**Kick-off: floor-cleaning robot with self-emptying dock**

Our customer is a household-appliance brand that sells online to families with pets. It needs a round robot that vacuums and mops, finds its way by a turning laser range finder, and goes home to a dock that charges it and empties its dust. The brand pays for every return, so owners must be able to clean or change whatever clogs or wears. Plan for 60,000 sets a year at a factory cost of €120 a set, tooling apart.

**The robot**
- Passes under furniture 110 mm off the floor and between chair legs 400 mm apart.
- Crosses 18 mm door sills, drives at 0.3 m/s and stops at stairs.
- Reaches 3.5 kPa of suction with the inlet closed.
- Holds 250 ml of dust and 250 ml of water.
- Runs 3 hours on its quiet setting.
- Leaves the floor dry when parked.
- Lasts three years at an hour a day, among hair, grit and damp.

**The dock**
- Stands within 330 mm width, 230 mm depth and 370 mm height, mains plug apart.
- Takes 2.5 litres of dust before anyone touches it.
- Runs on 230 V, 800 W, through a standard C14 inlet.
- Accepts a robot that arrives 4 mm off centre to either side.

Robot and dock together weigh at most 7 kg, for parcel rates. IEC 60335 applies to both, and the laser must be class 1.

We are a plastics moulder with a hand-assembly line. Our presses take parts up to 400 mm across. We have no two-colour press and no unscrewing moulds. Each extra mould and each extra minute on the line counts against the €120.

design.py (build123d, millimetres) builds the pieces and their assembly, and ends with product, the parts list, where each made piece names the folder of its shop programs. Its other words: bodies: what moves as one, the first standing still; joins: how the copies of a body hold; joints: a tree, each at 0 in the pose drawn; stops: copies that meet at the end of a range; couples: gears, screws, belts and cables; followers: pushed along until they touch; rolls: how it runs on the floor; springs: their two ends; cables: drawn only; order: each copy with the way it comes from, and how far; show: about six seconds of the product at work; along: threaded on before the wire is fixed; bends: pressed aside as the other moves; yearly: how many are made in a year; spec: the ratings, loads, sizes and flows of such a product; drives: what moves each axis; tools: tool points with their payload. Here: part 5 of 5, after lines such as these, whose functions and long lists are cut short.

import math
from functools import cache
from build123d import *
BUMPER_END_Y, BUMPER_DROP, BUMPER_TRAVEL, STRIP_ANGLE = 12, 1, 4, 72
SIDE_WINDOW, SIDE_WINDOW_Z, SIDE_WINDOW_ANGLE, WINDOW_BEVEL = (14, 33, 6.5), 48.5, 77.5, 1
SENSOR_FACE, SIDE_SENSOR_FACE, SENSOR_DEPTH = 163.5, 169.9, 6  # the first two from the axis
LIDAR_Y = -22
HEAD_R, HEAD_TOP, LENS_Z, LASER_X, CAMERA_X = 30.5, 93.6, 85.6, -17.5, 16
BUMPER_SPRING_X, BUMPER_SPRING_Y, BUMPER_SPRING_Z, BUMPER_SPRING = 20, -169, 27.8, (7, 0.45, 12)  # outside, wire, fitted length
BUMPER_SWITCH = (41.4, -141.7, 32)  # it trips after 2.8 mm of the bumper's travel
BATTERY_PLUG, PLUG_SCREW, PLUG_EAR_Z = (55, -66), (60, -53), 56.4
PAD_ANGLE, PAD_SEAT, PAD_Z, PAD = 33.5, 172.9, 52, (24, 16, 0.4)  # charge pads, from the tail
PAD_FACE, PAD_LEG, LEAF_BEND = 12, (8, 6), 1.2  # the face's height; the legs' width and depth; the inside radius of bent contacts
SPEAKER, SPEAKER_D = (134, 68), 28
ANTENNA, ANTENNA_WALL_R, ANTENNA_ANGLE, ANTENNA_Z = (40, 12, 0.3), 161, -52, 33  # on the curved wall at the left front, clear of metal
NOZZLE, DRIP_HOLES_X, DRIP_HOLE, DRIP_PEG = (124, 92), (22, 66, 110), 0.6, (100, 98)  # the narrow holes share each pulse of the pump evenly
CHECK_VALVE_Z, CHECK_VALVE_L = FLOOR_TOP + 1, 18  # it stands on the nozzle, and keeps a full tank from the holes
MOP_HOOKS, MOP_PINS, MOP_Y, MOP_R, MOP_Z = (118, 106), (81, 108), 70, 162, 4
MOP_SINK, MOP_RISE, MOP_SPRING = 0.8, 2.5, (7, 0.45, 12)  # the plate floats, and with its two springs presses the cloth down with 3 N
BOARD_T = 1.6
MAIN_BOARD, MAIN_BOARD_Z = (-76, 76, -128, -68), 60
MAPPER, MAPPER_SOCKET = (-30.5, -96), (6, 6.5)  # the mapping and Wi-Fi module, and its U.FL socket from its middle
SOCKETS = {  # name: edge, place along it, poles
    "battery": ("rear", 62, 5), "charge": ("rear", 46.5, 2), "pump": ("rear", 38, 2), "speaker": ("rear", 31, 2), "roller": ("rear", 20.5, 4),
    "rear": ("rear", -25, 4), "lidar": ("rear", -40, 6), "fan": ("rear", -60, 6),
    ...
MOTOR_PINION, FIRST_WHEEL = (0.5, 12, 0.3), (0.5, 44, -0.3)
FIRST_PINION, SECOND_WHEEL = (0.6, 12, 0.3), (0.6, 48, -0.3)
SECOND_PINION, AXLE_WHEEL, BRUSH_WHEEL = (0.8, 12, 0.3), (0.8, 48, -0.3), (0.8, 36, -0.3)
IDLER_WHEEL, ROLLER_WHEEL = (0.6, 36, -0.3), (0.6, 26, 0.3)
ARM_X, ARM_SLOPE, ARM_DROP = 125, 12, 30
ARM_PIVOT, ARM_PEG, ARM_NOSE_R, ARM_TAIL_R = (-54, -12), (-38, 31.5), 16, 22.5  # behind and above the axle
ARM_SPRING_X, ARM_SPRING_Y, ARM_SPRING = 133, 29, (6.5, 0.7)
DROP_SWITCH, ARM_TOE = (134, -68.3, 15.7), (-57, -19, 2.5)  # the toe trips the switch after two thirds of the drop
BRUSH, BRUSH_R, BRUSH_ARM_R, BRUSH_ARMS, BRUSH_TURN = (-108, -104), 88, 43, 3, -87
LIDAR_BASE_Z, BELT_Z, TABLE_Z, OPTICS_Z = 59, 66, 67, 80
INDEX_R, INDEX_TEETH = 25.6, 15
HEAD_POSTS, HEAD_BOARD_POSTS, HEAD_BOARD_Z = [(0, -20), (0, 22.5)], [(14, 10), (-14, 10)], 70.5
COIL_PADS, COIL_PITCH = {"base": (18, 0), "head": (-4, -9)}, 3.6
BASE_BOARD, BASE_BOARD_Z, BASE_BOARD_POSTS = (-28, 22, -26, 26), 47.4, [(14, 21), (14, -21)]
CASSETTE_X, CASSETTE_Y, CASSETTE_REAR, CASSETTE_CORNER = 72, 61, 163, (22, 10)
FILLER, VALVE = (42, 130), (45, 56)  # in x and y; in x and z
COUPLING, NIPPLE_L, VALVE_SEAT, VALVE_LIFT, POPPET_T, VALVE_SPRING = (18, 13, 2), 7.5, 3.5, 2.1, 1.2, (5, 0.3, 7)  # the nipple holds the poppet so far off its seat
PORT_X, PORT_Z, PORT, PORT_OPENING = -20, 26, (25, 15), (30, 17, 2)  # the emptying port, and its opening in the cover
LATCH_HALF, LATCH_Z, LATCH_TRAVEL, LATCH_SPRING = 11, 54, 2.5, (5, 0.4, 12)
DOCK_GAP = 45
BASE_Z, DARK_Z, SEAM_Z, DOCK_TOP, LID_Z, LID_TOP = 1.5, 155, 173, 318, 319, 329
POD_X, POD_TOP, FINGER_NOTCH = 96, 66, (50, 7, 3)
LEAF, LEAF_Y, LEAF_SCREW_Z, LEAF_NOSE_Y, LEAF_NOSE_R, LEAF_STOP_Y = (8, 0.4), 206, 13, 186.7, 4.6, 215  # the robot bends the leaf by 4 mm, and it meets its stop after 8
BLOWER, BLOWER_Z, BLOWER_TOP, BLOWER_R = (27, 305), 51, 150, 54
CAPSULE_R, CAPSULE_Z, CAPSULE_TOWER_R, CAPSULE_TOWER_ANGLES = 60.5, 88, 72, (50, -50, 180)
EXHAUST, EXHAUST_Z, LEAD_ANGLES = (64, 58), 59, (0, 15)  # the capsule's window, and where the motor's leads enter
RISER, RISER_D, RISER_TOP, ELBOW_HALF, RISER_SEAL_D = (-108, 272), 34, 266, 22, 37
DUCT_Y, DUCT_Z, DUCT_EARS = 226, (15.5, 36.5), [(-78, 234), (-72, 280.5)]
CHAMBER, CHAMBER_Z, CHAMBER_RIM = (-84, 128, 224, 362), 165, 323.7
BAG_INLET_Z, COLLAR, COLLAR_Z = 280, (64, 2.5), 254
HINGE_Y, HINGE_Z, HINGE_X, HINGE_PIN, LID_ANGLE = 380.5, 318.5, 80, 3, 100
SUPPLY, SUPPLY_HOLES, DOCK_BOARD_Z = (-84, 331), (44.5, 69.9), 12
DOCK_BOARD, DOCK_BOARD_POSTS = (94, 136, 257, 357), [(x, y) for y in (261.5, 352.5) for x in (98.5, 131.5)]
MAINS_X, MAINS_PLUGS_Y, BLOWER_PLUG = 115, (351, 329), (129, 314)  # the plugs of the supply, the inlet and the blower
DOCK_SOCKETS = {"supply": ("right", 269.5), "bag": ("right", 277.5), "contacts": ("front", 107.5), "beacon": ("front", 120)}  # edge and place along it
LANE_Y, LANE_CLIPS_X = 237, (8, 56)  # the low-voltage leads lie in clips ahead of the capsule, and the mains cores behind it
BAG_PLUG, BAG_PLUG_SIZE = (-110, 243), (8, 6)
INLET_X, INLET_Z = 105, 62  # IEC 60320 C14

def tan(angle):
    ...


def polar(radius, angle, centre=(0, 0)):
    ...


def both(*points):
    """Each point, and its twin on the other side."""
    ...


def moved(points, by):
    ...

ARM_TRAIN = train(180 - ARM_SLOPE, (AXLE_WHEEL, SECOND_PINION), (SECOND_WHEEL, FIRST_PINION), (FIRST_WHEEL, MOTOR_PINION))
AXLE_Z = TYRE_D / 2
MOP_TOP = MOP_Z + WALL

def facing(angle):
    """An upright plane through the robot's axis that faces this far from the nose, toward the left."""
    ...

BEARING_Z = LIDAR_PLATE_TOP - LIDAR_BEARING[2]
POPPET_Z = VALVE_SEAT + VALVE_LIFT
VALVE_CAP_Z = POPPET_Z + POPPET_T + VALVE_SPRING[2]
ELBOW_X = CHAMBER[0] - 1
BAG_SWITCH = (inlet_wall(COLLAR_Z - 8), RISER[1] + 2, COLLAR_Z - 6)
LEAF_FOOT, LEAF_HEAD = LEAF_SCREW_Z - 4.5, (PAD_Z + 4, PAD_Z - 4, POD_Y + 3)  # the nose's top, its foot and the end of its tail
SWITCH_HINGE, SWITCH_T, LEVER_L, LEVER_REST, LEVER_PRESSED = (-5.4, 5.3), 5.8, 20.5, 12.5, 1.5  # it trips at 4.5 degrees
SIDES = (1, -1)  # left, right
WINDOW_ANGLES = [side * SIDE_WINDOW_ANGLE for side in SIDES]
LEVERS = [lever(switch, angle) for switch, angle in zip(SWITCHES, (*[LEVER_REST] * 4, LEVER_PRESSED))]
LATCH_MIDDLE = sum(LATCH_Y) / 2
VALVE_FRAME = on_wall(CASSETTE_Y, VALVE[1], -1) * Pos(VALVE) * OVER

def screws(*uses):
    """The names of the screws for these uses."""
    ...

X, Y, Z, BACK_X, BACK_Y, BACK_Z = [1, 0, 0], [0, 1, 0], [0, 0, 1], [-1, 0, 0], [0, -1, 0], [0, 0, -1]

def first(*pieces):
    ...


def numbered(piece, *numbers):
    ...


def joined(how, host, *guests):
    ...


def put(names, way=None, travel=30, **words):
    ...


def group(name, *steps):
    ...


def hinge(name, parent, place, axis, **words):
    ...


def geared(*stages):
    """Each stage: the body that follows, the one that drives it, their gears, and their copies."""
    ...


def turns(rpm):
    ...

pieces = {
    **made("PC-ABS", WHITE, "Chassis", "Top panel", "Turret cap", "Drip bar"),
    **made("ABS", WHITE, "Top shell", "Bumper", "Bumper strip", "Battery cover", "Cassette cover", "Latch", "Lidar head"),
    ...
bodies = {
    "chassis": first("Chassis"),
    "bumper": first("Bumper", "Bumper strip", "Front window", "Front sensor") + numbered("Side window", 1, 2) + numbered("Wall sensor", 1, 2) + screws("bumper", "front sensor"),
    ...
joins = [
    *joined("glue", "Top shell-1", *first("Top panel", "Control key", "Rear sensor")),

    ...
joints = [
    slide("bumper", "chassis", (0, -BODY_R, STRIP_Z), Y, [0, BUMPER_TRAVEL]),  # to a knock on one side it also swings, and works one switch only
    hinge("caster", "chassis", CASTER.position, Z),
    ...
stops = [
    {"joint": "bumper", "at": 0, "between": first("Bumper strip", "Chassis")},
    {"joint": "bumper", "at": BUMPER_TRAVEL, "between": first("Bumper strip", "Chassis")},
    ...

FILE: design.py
couples = [
    *geared(("roller idler", "roller", ROLLER_WHEEL, IDLER_WHEEL, "Idler gear-1", "Roller gear-1"),
            ("roller first gear", "roller idler", IDLER_WHEEL, FIRST_PINION, "First gear-3", "Idler gear-1"),
            ("roller rotor", "roller first gear", FIRST_WHEEL, MOTOR_PINION, "Motor pinion-3", "First gear-3"),
            ("brush second gear", "side brush", BRUSH_WHEEL, SECOND_PINION, "Second gear-3", "Brush gear-1"),
            ("brush first gear", "brush second gear", SECOND_WHEEL, FIRST_PINION, "First gear-4", "Second gear-3"),
            ("brush rotor", "brush first gear", FIRST_WHEEL, MOTOR_PINION, "Brush pinion-1", "First gear-4")),
    {"follows": "lidar rotor", "drive": "lidar", "between": first("Lidar pulley", "Turntable"), "belt": "Lidar belt-1"}]

VALVE_SPRING_ENDS = [list((VALVE_FRAME * Pos(Z=z)).position) for z in (VALVE_CAP_Z, POPPET_Z + POPPET_T)]
springs = [{"copy": "Latch spring-1", "from": ["cassette", [0, LATCH_MIDDLE, LATCH_Z - LATCH_SPRING[2]]], "to": ["latch", [0, LATCH_MIDDLE, LATCH_Z]]},
           {"copy": "Valve spring-1", "from": ["cassette", VALVE_SPRING_ENDS[0]], "to": ["poppet", VALVE_SPRING_ENDS[1]]},
           *({"copy": f"Mop spring-{k}", "from": ["mop", [*p, MOP_TOP]], "to": ["chassis", [*p, MOP_TOP + MOP_SPRING[2]]]} for k, p in enumerate(both(MOP_PINS), 1))]

drives = [
    {"joint": "roller", "by": first("Roller motor", "Roller motor shaft"), "rated": 0.055, "peak": 0.2, "speed": turns(1200)},
    {"joint": "side brush", "by": first("Brush motor", "Brush motor shaft"), "rated": 0.04, "peak": 0.2, "speed": turns(127)},
    {"joint": "lidar", "by": first("Lidar motor", "Lidar motor shaft"), "rated": 0.002, "peak": 0.008, "speed": turns(330)},
    {"joint": "fan", "by": first("Fan stator", "Fan rotor"), "rated": 0.01, "peak": 0.02, "speed": turns(27000)},
    {"joint": "dock fan", "by": first("Blower", "Blower rotor"), "rated": 0.17, "peak": 0.4, "speed": turns(30000)}]

followers = [{"joint": "bag lever", "between": ["Switch lever-5", "Bag collar-1"], "toward": 1}, {"joint": "poppet", "between": first("Valve poppet", "Water coupling"), "toward": -1}]
wheel_modules = []
for k, side, name in ((1, 1, "left"), (2, -1, "right")):
    arm, wheel, second, quick, rotor, drop, feeler = (f"{name} {part}" for part in ("arm", "wheel", "second gear", "first gear", "rotor", "drop lever", "bumper lever"))
    case, cover, hood = (f"{name.title()} {part}-1" for part in ("arm", "arm cover", "hood"))
    motor, shaft, pinion, first_gear, second_gear, axle, bush, rim, tyre, pivot, spring = (f"{piece}-{k}" for piece in (
        "Wheel motor", "Wheel motor shaft", "Motor pinion", "First gear", "Second gear", "Axle gear", "Axle bush", "Wheel", "Tyre", "Arm shaft", "Arm spring"))
    pins, outward, inward = numbered("Gear pin", 2 * k - 1, 2 * k), [side, 0, 0], [-side, 0, 0]
    bodies |= {arm: [case, cover, motor, bush, *pins, *screws(f"{name} cover", f"{name} motor")], wheel: [axle, rim, tyre, *screws(f"{name} wheel")],
               second: [second_gear], quick: [first_gear], rotor: [shaft, pinion], drop: [f"Switch lever-{k}"], feeler: [f"Switch lever-{k + 2}"]}
    joins += [*joined("press", case, bush, *pins), *joined("press", cover, *pins), [pinion, shaft, "press"], [tyre, rim, "overmould"], [pivot, hood, "press"], [f"Wall sensor-{k}", f"Side window-{k}", "glue"]]
    joints += [hinge(arm, "chassis", (side * ARM_X, ARM_PIVOT[0], AXLE_Z + ARM_PIVOT[1]), BACK_X, range=[0, ARM_DROP], lifted=True),
               *(hinge(body, arm, (side * ARM_X, u, AXLE_Z + v), X) for body, (u, v) in zip((wheel, second, quick, rotor), ARM_TRAIN)),
               hinge(drop, "chassis", LEVERS[k - 1].position, [0, 0, side], range=[0, LEVER_REST]),
               hinge(feeler, "chassis", LEVERS[k + 1].position, [0, 0, side], range=[0, LEVER_REST])]
    stops += [{"joint": arm, "at": end, "between": [case, hood]} for end in (0, ARM_DROP)]
    couples += geared((second, wheel, AXLE_WHEEL, SECOND_PINION, second_gear, axle), (quick, second, SECOND_WHEEL, FIRST_PINION, first_gear, second_gear), (rotor, quick, FIRST_WHEEL, MOTOR_PINION, pinion, first_gear))
    followers += [{"joint": drop, "between": [f"Switch lever-{k}", case], "toward": -1}, {"joint": feeler, "between": [f"Switch lever-{k + 2}", "Bumper-1"], "toward": -1}]
    springs += [{"copy": spring, "from": [arm, [side * ARM_SPRING_X, ARM_PEG[0] + 1.8, AXLE_Z + ARM_PEG[1]]], "to": ["chassis", [side * ARM_SPRING_X, ARM_SPRING_Y - 1.8, AXLE_Z + ARM_PEG[1]]]},
                {"copy": f"Bumper spring-{k}", "from": ["chassis", [side * BUMPER_SPRING_X, BUMPER_SPRING_Y + BUMPER_SPRING[2], BUMPER_SPRING_Z]], "to": ["bumper", [side * BUMPER_SPRING_X, BUMPER_SPRING_Y, BUMPER_SPRING_Z]]}]
    drives.append({"joint": wheel, "by": [motor, shaft], "rated": 0.37, "peak": 0.8, "speed": turns(160)})
    wheel_modules += [
        group(wheel, put(rim), put(tyre, inward)),
        group(arm, put(case), put(bush, inward), put([motor, shaft], inward, 40), put(screws(f"{name} motor"), outward), put(pinion, outward), put(pins, outward), put([first_gear, axle], outward),
              put(second_gear, outward), put(cover, outward), put(screws(f"{name} cover"), outward), put(f"@{wheel}", inward), put(screws(f"{name} wheel"), inward), put(spring, Z)),
        group(f"{name} module", put(hood), put(f"@{arm}", BACK_Y, 130), put(pivot, outward, 50)),
        put(f"@{name} module", Z, 80)]

order = [
    put("Chassis-1"), put("Drip bar-1", BACK_Z),
    group("caster", put("Caster fork-1"), put("Caster stem-1", BACK_Z, 45), put("Caster roller-1", BACK_Z), put("Caster axle-1", X, 40)),
    put("@caster", BACK_Z, 45),
    put(numbered("Cliff sensor", 1, 2, 3, 4), Z), put(screws("cliff sensors"), Z),
    group("brush cover", put("Brush gear cover-1"), put("Brush bush-1", BACK_Z), put(numbered("Gear pin", 7, 8), Z), put("Second gear-3", Z), put(["Brush gear-1", "First gear-4"], Z, 40)),
    group("brush motor", put("Brush gear case-1"), put(first("Brush motor", "Brush motor shaft"), Z), put(screws("brush motor"), BACK_Z), put("Brush pinion-1", BACK_Z)),
    put("@brush cover", Z, 60), put("@brush motor", Z, 60), put(screws("side gearbox"), BACK_Z),
    group("roller unit", put("Roller gear case-1"), put(first("Roller motor", "Roller motor shaft"), BACK_X, 40), put(screws("roller motor"), X), put("Motor pinion-3", X), put(numbered("Gear pin", 5, 6), X),
          put("Roller housing-1", BACK_X), put(screws("roller case"), X), put(["First gear-3", "Roller gear-1"], X), put("Idler gear-1", X), put("Roller gear cover-1", X), put(screws("roller cover"), X),
          put("Pivot block-1", BACK_X), put("Pivot block-2", X), put("Throat bellows-1", Y), put("Throat frame-1", Y), put("Throat gasket-1", Y)),
    put("@roller unit", Z, 70), put(screws("pivot blocks"), Z),
    put(numbered("Bumper spring", 1, 2), BACK_Y), put("Bumper strip-1", Z, 80), put(screws("strip"), Z),
    *(put([f"Switch-{k}", f"Switch lever-{k}"], Z, 40) for k in (1, 2, 3, 4)), put(screws("switches"), Z),
    *wheel_modules, put(screws("hoods"), BACK_Z),
    group("impeller", put("Impeller-1"), put("Impeller shroud-1", Z)),
    group("fan", put("Fan volute-1"), put(first("Fan stator", "Fan rotor"), BACK_Z), put(screws("fan motor"), Z), put("@impeller", Z), put("Fan cover-1", Z), put("Fan duct-1", Z),
          put("Fan gasket-1", X), put(numbered("Grommet", 1, 2, 3), Z)),
    put("@fan", Z, 60), put(screws("fan"), Z),
    put(first("Pump", "Speaker"), Z, 60), put(screws("pump"), Z), put("Water coupling-1", Z), put("Check valve-1", Z), put("Battery plug-1", Z), put(screws("battery plug"), Z),
    group("lidar", put("Lidar base-1"), put(first("Bearing outer ring", "Bearing inner ring"), Z), put(screws("lidar bearing"), Z),
          put("Index sensor-1", BACK_Z), put(first("Lidar motor", "Lidar motor shaft"), BACK_Z),
          put(screws("lidar motor"), Z), put("Lidar pulley-1", Z), put("Turntable-1", Z), put("Coil-2", BACK_Z), put("Coil-1", BACK_Z), put("Lidar board-1", BACK_Z), put(screws("lidar board"), BACK_Z),
          put("Lidar belt-1", in_place="wound"),  # it is stretched over both pulleys
          put("Head board-1", Z), put(screws("head board"), Z), put(first("Laser", "Camera"), Z), put(screws("optics"), Z), put("Lidar head-1", Z), put(screws("lidar head"), Z)),
    put("@lidar", Z, 40), put(screws("lidar"), Z),
    put("Antenna-1", [*polar(-1, ANTENNA_ANGLE), 0], 10), put("Main board-1", Z), put("Board shield-1", Z), put(screws("main board"), Z), put("Key board-1", Z), put(screws("key board"), Z),
    group("filter", put("Filter-1"), put("Prefilter-1", X)),
    group("valve", put("Valve cap-1"), put("Valve spring-1", BACK_Y), put("Valve poppet-1", BACK_Y)),
    group("cassette cover", put("Cassette cover-1"), put("Latch-1", BACK_Y), put("Latch spring-1", BACK_Y)),
    group("cassette", put("Cassette-1"), put("Tank valve-1", BACK_Y), put("@valve", Y, 20), put("Inlet flap-1", Y, 20), put("Port flap-1", Y), put("Cassette top-1", Z), put("@cassette cover", Y),
          put("@filter", Z, 60), put("Bin gasket-1", Z), put(first("Bin lid", "Tank plug"), Z)),
    put("@cassette", Y, 120),
    put("Exhaust foam-1", Z),  # it stands between the vents and the chassis, and is drawn out through the empty cassette bay
    group("top", put("Top shell-1"), put("Turret cap-1", Z), put(screws("turret"), BACK_Z), put("Control key-1", Z), put("Top panel-1", Z), put("Rear sensor-1", BACK_Z),
          *(put(f"Charge pad-{k}", list(facing(side * (180 - PAD_ANGLE)).z_dir)) for k, side in enumerate(SIDES, 1))),
    put("@top", Z, 90), put(screws("shell"), BACK_Z, 70),
    group("bumper", put("Bumper-1"), put("Front window-1", Y), put("Front sensor-1", Y), put(screws("front sensor"), Y),
          *(put(f"{piece}-{k}", list(-facing(angle).z_dir)) for k, angle in enumerate(WINDOW_ANGLES, 1) for piece in ("Side window", "Wall sensor"))),
    put("@bumper", Z, 90), put(screws("bumper"), BACK_Z),
    put("Battery-1", BACK_Z, 50), group("hatch", put("Battery cover-1"), put("Battery pad-1", Z)), put("@hatch", BACK_Z), put(screws("battery"), BACK_Z),
    group("cap", put("Roller cap-1"), put("Idle bush-1", X)),
    group("roller", put("Roller tube-1"), put("Roller sleeve-1", X, 160), put("Drive plug-1", X), put("Idle plug-1", BACK_X), put("Idle pin-1", BACK_X), put("Bristle strip-1", Z),
          put("Bristle strip-2", BACK_Z), put("@cap", BACK_X)),
    put("@roller", path=[[-5, 0, 0], [0, 0, -50]]),

    group("guard", put("Roller guard-1"), put("Scraper-1", BACK_Z)), put("@guard", BACK_Z),
    group("side brush", put("Side brush-1"), *(put(f"Tuft-{k + 1}", [*polar(1, BRUSH_TURN + 360 * k / BRUSH_ARMS), 0]) for k in range(BRUSH_ARMS))),
    put("@side brush", BACK_Z), put(screws("side brush"), BACK_Z),
    group("mop", put("Mop plate-1"), put(numbered("Hook tape", 1, 2, 3), BACK_Z), put(numbered("Mop spring", 1, 2), Z)), put("@mop", BACK_Z), put("Mop cloth-1", BACK_Z),
    group("duct", put("Duct floor-1"), put("Duct roof-1", Z), put("Mouth seal-1", BACK_Y)),
    group("lower shell", put("Dock lower shell-1"), put("Exhaust seal-1", BACK_Y), put("Exhaust filter-1", Y), put("Exhaust cover-1", Y), put("Mains inlet-1", Y, 40)),
    group("beacon", put("Beacon board-1"), put("Beacon hood-1", BACK_Y)),
    group("deck", put("Motor deck-1"), put("Bag plug-1", BACK_Z)),
    group("fascia", put("Dock fascia-1"), put("Beacon window-1", Y), put("@beacon", Y), put(screws("beacon"), Y), put(numbered("Dock contact", 1, 2), Y), put(screws("contacts"), Y)),
    group("chamber", put("Bag chamber-1"), put("Elbow-1", BACK_X), put("Riser seal-1", BACK_Z), put("Chamber gasket-1", BACK_Z), put("Inlet gasket-1", X), put("Magnet-1", Z),
          put(["Switch-5", "Switch lever-5"], X), put("Motor filter-1", Z, 170)),
    group("dock lid", put("Dock lid-1"), put(["Lid gasket-1", "Magnet-2"], BACK_Z)),
    group("dock", put("Dock base-1"), put(numbered("Foot", 1, 2, 3, 4), BACK_Z), put("@duct", Z), put(screws("duct"), Z), put(first("Power supply", "Dock board"), Z), put(screws("dock boards"), Z),
          put("Motor foot cup-1", Z, 50), put(first("Blower", "Blower rotor"), Z, 60), put("Motor head cup-1", Z), put(numbered("Grommet", 4, 5), Z), put("@fascia", BACK_Y, 40),
          put(screws("fascia"), BACK_Z), put("@lower shell", Z, 180), put(screws("lower shell"), BACK_Z), put("@deck", Z, 100), put(screws("deck"), Z, 100), put("Riser-1", Z, 150),
          put("Dock upper shell-1", Z, 110), put(screws("upper shell"), Z), put("Dock panel-1", BACK_Y), put("@chamber", Z, 170), put(screws("chamber"), Z), put(first("Bag", "Bag collar"), Z, 160), put("@dock lid", Z),
          put("Hinge pin-1", X), put("Hinge pin-2", BACK_X)),
    put("@dock", Y, 60)]

WIRE, FINE, CORE, HOSE = (1, "red rubber"), (0.5, "red rubber"), (2, "brown rubber"), (4, "clear")
SOCKET_Z = MAIN_BOARD_Z + BOARD_T + 2.4


def cable(kind, *corners, body="chassis", to=None):
    """A cable along straight runs with round bends. If it goes to another body, its last two bends hang free as a loop."""
    corners, bends = [Vector(corner) for corner in corners], []
    ways = [(b - a).normalized() for a, b in zip(corners, corners[1:])]
    for corner, before, after in zip(corners[1:], ways, ways[1:]):
        reach = (3.8 if kind[0] > 1.5 else 4.4) * kind[0] * max(tan(before.get_angle(after) / 2), 0.5)
        bends.append([(corner - before * reach, before), (corner + after * reach, after)])
    fixed = [(corners[0], ways[0]), *(point for bend in (bends[:-2] if to else bends) for point in bend)]
    points = [(body, *point) for point in fixed] + [(to or body, corners[-1], ways[-1])]
    return {"d": kind[0], "finish": kind[1], "through": [[on, [round(v, 2) for v in place], [round(v, 3) for v in way]] for on, place, way in points]}


def twin(lead):
    """The red and the black core of a lead, side by side."""
    ways = [Vector(way) for _, _, way in lead["through"]]
    across = [ways[0].cross(Vector(X if abs(ways[0].Z) > 0.9 else Z)).normalized() * lead["d"] * 0.55]
    for before, after in zip(ways, ways[1:]):
        turn = before.cross(after)
        across.append(across[-1].rotate(Axis((0, 0, 0), turn), before.get_angle(after)) if turn.length > 0.01 else across[-1])
    return [{**lead, "finish": finish, "through": [[on, [round(v, 2) for v in Vector(place) + by * side], way] for (on, place, way), by in zip(lead["through"], across)]}
            for side, finish in zip(SIDES, ("red rubber", "black rubber"))]


def from_socket(name, out, *corners, pole=0, kind=WIRE, **words):
    """A lead that leaves a socket of the main board straight for so far."""
    edge, along, _ = SOCKETS[name]
    x0, x1, y0, y1 = MAIN_BOARD
    mouth, way = {"rear": ((along + pole, y1), Y), "front": ((along + pole, y0), BACK_Y), "left": ((x1, along), X), "right": ((x0, along), BACK_X)}[edge]
    start = Vector(*mouth, SOCKET_Z)
    return cable(kind, start, start + Vector(way) * out, *corners, **words)


def sided(side, *corners):
    return [(side * x, y, z) for x, y, z in corners]


# Electrics
# Robot: the battery, 14.4 V and 10 A at most, feeds the main board through two poles each way (JST VH, 10 A a pole), a 10 A fuse and the main switch; all peaks add up to 9 A.
#   The main switch is a transistor: the start key or the dock's voltage closes it, the controller holds it, and opens it on a long press or a flat battery.
#   14.4 V: wheel motors (a DRV8870 bridge each, limited to 1.5 A; six poles with the encoder), roller motor (DRV8870, 2.2 A, on doubled 3 A poles), side brush (low-side switch, 0.6 A),
#           fan (2.8 A on doubled poles, its own driver, with speed and tacho). The controller reads the shunts of roller and side brush, and stops a jammed one.
#   5 V, 1 A (step-down): pump (low-side switch, 0.2 A), speaker's amplifier, lidar board (0.3 A), which switches the lidar's motor, reads its index sensor and its light link,
#           and feeds the head from a bridge, through a series capacitor and the two coils.
#   3.3 V, 0.5 A: controller, mapping module, gyroscope, key board, four cliff sensors, two wall sensors, front and rear sensor; the two bumper and two wheel-drop switches pull inputs low.
#   The mapping module has no antenna of its own: a coaxial lead joins its U.FL socket to the flex antenna, and is plugged in before the shield goes on.
#   The start key and either wheel-drop switch stop all drives. The gearing needs no brakes.
#   The two charge pads feed a BQ24650 charger (16.8 V, 1 A, with the pack's thermistor), which needs no controller; a resistor across them tells the dock that the robot is there.
#   Like plugs have like pins. JST EH (3 A a pole): charge pads, roller, fan; ZH (1 A): side brush; GH (1 A): pump, lidar; SH (1 A): speaker; PH (2 A): wheels, keys, sensors, switches.
# Dock: 230 V from the fused inlet goes to the dock board, and from there to the 20 V, 1.2 A supply and, through a 16 A relay for 80 A inrush, to the blower (3.5 A, 28 A at the start).
#   20 V:   charging contacts (1.1 A fuse, a switch and a shunt), relay, and a 5 V regulator for the controller, the beacon board and the bag's switch.
#   The contacts carry only a test current until the controller finds the robot's resistor on them; then it switches them on and, if the bag is in, runs the blower for 15 s.
#   Each low-voltage lead has a plug of its own. JST PH: supply (two poles) and beacon (four); EH: contacts; GH: the bag's switch.
PAD_LEAD = [(79, 116, 69), *((facing(180 - PAD_ANGLE).location * Pos(-2, PAD_Z + PAD[1] / 2, PAD_SEAT - k * PAD_LEG[1])).position for k in (3, 1))]
BAG_LEAD = (CHAMBER[0] + 5.5, RISER[1] + 16)
COAX_START = (*moved([MAPPER], MAPPER_SOCKET)[0], SOCKET_Z)
SUPPLY_LEAD_Y, BAG_LEAD_Y, CONTACT_LEAD_X, BEACON_LEAD_X = (along for _, along in DOCK_SOCKETS.values())
leads = [
    from_socket("battery", 22, (49.6, -46, 56.7), (49.6, BATTERY_PLUG[1] + 4.4, 56.7), kind=(1.3, "red rubber")),
    from_socket("pump", 16, (76.5, -10, 67), (78, 112, 62), (78, 112, 25), (87.5, 112, 25)),
    from_socket("speaker", 10, (82, 0, 69), (82, 58, 69), (134, 68, 64), (*SPEAKER, 20), kind=(0.8, "red rubber")),
    from_socket("roller", 15, (25, -53, 42), (25, -40, 42), (25, -17.6, 42), (25, -17.6, 51.4), (41.2, -17.6, 51.4), to="roller housing"),
    from_socket("lidar", 13, (-26, -55, 51.4), (-10, -55, 51.4), (-10, -48, 51.4)),
    from_socket("rear", 9, (-70, -48, 68), (-70, 40, 65), (0, 48, 69.8), (0, 150, 70.5)),
    from_socket("fan", 16, (-82, -40, 62), (-82, 44.5, 56), (-116, 44.5, 54), (-116, 44.5, 20.2), (-116, 66.9, 20.2)),
    from_socket("key", 10, (10.5, -138, 72.4), (10.5, -128, 72.4)),
    from_socket("front", 8, (-20, -136, 62), (-20, -144, 60), (0, -146, 57), (0, SENSOR_DEPTH - SENSOR_FACE, 57), to="bumper"),
    from_socket("side brush", 7, (-54.5, -135, 55.5)),
    cable(WIRE, (-28, -36, 51.4), (-35, -36, 51.4), (-35, -36, 37), (-39.9, -22, 37), (-39.9, -22, 44.2)),  # lidar motor
    cable(FINE, (-28, -8, 50.4), (-34, -8, 50.4), (-34, -22, 52), (-INDEX_R - 1, -22, 52), (-INDEX_R - 1, -22, 57)),  # index sensor
    *(cable(FINE, (x, LIDAR_Y, LENS_Z), (x, -6, LENS_Z), (socket, 2, 80), (socket, 2, 72.9), (socket, -4, 72.9), body="lidar") for x, socket in ((LASER_X, -5.5), (CAMERA_X, 4.5))),
    cable(WIRE, (SUPPLY[0], 298, 23), (SUPPLY[0], 298, 44), (-60, 268, 44), (-30, LANE_Y, 44), (86, LANE_Y, 44), (86, SUPPLY_LEAD_Y, 34), (86, SUPPLY_LEAD_Y, 16), (DOCK_BOARD[0], SUPPLY_LEAD_Y, 16), body="dock"),  # 20 V
    cable(WIRE, (BEACON_LEAD_X, DOCK_BOARD[2], 16), (BEACON_LEAD_X, 240, 16), (116, 231, 62), (0, 235, 62), (0, 235, 80.5), body="dock"),  # beacon
    cable(WIRE, (DOCK_BOARD[0], BAG_LEAD_Y, 16), (88.5, BAG_LEAD_Y, 16), (89, BAG_LEAD_Y, 47), (89, LANE_Y, 47), (-35, LANE_Y, 47), (*BAG_PLUG, 54), (*BAG_PLUG, DARK_Z - 7), body="dock"),  # to the bag's plug
    cable(WIRE, (*BAG_PLUG, DARK_Z + 13), (*BAG_PLUG, 290), (-96, BAG_PLUG[1], 290), (-96, BAG_PLUG[1], 161), (BAG_LEAD[0], 258, 161), (*BAG_LEAD, 161), (*BAG_LEAD, 200),
          (-78.4, 279, 225), (-78.4, 279, BAG_SWITCH[2] - 5), body="dock")]  # the switch's lead is long enough to be plugged in before the chamber is lowered
for side, name in zip(SIDES, ("left", "right")):
    leads += [
        from_socket(f"{name} wheel", 6, *sided(side, (80, -97, 30), (78, -84, 30), (78, -72, 30), (83.4, -76, 49), (83.4, -66.5, 49)), to=f"{name} arm"),
        from_socket(f"{name} flank", 22, *sided(side, (134, -86, 56), (146.5, -77, 52), (146.5, -28, 50), (157, -14, 40), (157, -14, 26))),
        from_socket(f"{name} drop", 24, *sided(side, (DROP_SWITCH[0], -80.5, 46.6), (DROP_SWITCH[0], -80.5, 18.6), (DROP_SWITCH[0], DROP_SWITCH[1] - 5, 18.6))),
        from_socket(f"{name} wall", 10, *sided(side, (84, -130, 66), (104, -114, 66), (136, -82, 62), (146.6, -66, 62), (146.6, -44, 66), (147, -26, 66), (147, -32.6, 48.5), (159, -35.3, SIDE_WINDOW_Z)), to="bumper"),
        from_socket(f"{name} bumper", 8, *sided(side, (44, -136, 48), (41, -125, 46), (41, -125, 34.9), (BUMPER_SWITCH[0], BUMPER_SWITCH[1] + 5, 34.9))),
        from_socket(f"{name} cliff", 9, *sided(side, (33, -137, 54), (31, -153, 48), (31, -153, 33)))]

cables = [
    *(core for lead in leads for core in twin(lead)),
    *(cable(FINE, (10.85, y, 50), (14, y, 50), (COIL_PADS["base"][0], y, BASE_BOARD_Z + BOARD_T)) for y in (LIDAR_Y + k * COIL_PITCH / 2 for k in SIDES)),  # standing coil
    *(cable(FINE, (x, y, BEARING_Z), (x, y, TABLE_Z - 0.5), (x, LIDAR_Y + COIL_PADS["head"][1], HEAD_BOARD_Z), body="lidar")
      for x, y in ((COIL_PADS["head"][0] + k * COIL_PITCH / 2, LIDAR_Y - 5.4 - k * 1.2) for k in SIDES)),  # turning coil
    from_socket("charge", 10, (79, -24, 69), *PAD_LEAD, pole=1),
    from_socket("charge", 12, (49, 18, 68), (-79, 18, 69), *sided(-1, *PAD_LEAD), pole=-1, kind=(1, "black rubber")),
    cable((1.13, "grey rubber"), COAX_START, (-18, COAX_START[1], 65.5), (-18, -133.5, 65.5), (-18, -133.5, 51), (60, -133.5, 51),
          *((*polar(ANTENNA_WALL_R - inward, ANTENNA_ANGLE), ANTENNA_Z) for inward in (10, 0))),  # antenna
    cable(HOSE, (VALVE_FRAME * Pos(Z=VALVE_CAP_Z + 7.4)).position, (VALVE[0], 100, VALVE[1]), (VALVE[0], 100, 17), body="cassette"),  # dip hose to the tank's floor
    cable(HOSE, (VALVE[0], 51.2, VALVE[1]), (VALVE[0], 28, VALVE[1]), (91, 47, 64), (91, 47, 28), (91, 64, 28)),  # tank to pump
    cable(HOSE, (101, 64, 28), (101, 47, 28), (104, 47, 62), (*NOZZLE, 54), (*NOZZLE, CHECK_VALVE_Z + CHECK_VALVE_L)),  # pump to check valve
    *(cable(CORE, (INLET_X + k * 7, 342.8, 65), (INLET_X + k * 7, MAINS_PLUGS_Y[1], 65), (MAINS_X + k * 4, MAINS_PLUGS_Y[1], 42), (MAINS_X + k * 4, MAINS_PLUGS_Y[1], 28), body="dock") for k in SIDES),  # inlet
    cable((2, "green rubber"), (INLET_X, 342.8, 69), (INLET_X, 327, 69), *((*polar(r, LEAD_ANGLES[1], BLOWER), CAPSULE_Z) for r in (82, 39)), body="dock"),  # the blower's earth
    *(cable(CORE, (MAINS_X + k * 4, MAINS_PLUGS_Y[0], 28), (MAINS_X + k * 4, MAINS_PLUGS_Y[0], 38 + k * 1.5), (104 + k * 2, 366 + k * 2, 38 + k * 1.5), (86, 370, 14 + k * 1.5), (-34, 370, 14 + k * 1.5),
            (-52, 364 + k * 1.5, 40 - k * 1.5), (SUPPLY[0] + k * 4, 364, 40 - k * 1.5), (SUPPLY[0] + k * 4, 364, 23), body="dock") for k in SIDES),  # mains to the supply, behind the capsule
    *(cable(CORE, (BLOWER_PLUG[0], BLOWER_PLUG[1] + k * 4, 28), (BLOWER_PLUG[0], BLOWER_PLUG[1] + k * 4, CAPSULE_Z), (105, BLOWER[1] + k, CAPSULE_Z), (73, BLOWER[1] + k, CAPSULE_Z),
            (73, BLOWER[1] + k, 79), body="dock") for k in SIDES),  # blower
    cable(WIRE, (CONTACT_LEAD_X - 1, DOCK_BOARD[2], 16), (CONTACT_LEAD_X - 1, 244, 16), (POD_X, 232, LEAF_FOOT + 1), (POD_X, LEAF_Y + LEAF[1], LEAF_FOOT + 1), body="dock"),  # left contact
    cable((1, "black rubber"), (CONTACT_LEAD_X + 1, DOCK_BOARD[2], 16), (CONTACT_LEAD_X + 1, 240, 16), (POD_X, LANE_Y, 41), (-POD_X, LANE_Y, 41),
          (-POD_X, 232, LEAF_FOOT + 1), (-POD_X, LEAF_Y + LEAF[1], LEAF_FOOT + 1), body="dock")]  # right contact


def working(seconds, distance):
    """Brushes, lidar and fan have run for so long, and the robot has driven so far."""
    return {"roll": distance, "dock": distance, "side brush": 360 * seconds, "roller": 540 * seconds, "lidar": 360 * seconds, "fan": 1080 * seconds}


product = {
    "name": "Lidar robot vacuum and mop with self-emptying dock",
    "yearly": 60000,
    "pieces": pieces, "bodies": bodies, "joins": joins, "joints": joints, "stops": stops, "couples": couples, "followers": followers, "springs": springs, "drives": drives, "cables": cables, "order": order,
    "rolls": {"along": BACK_Y, "wheels": [["left wheel", "Tyre-1"], ["right wheel", "Tyre-2"], ["caster roller", "Caster roller-1"]]},
    "bends": [*([f"Dock contact-{k}", other] for k in (1, 2) for other in (f"Charge pad-{k}", "Top shell-1")), ["Mouth seal-1", "Cassette cover-1"], ["Throat bellows-1", "Throat frame-1"]],
    "tools": [{"on": "Cassette-1", "at": [0, (CASSETTE_Y + CASSETTE_REAR) / 2, 40], "payload_kg": 0.45}],
    "show": [{"move": working(2, 170), "seconds": 2, "steady": True}, {"move": {"bumper": BUMPER_TRAVEL}, "seconds": 0.2}, {"move": {"bumper": 0, "caster": 180}, "seconds": 0.4},
             {"move": working(4, -DOCK_GAP), "seconds": 2, "steady": True}, {"move": {"dock fan": 1440}, "seconds": 0.6}, {"move": {"dock lid": LID_ANGLE}, "seconds": 1}],
    "spec": {"grams": 6200,  # the mass is an estimate: robot 3.2 kg, dock 3 kg
             "volts": 230, "watts": 800, "run_hours": 3,  # volts and watts are the dock's; the hours are the robot's, with its fan turned low
             "flows": [{"of": "air", "bar": 0.18, "in": [PORT_X, DUCT_Y + 2, PORT_Z], "out": [ELBOW_X, RISER[1], BAG_INLET_Z], "bore": 14}]}}  # it is sucked, not blown
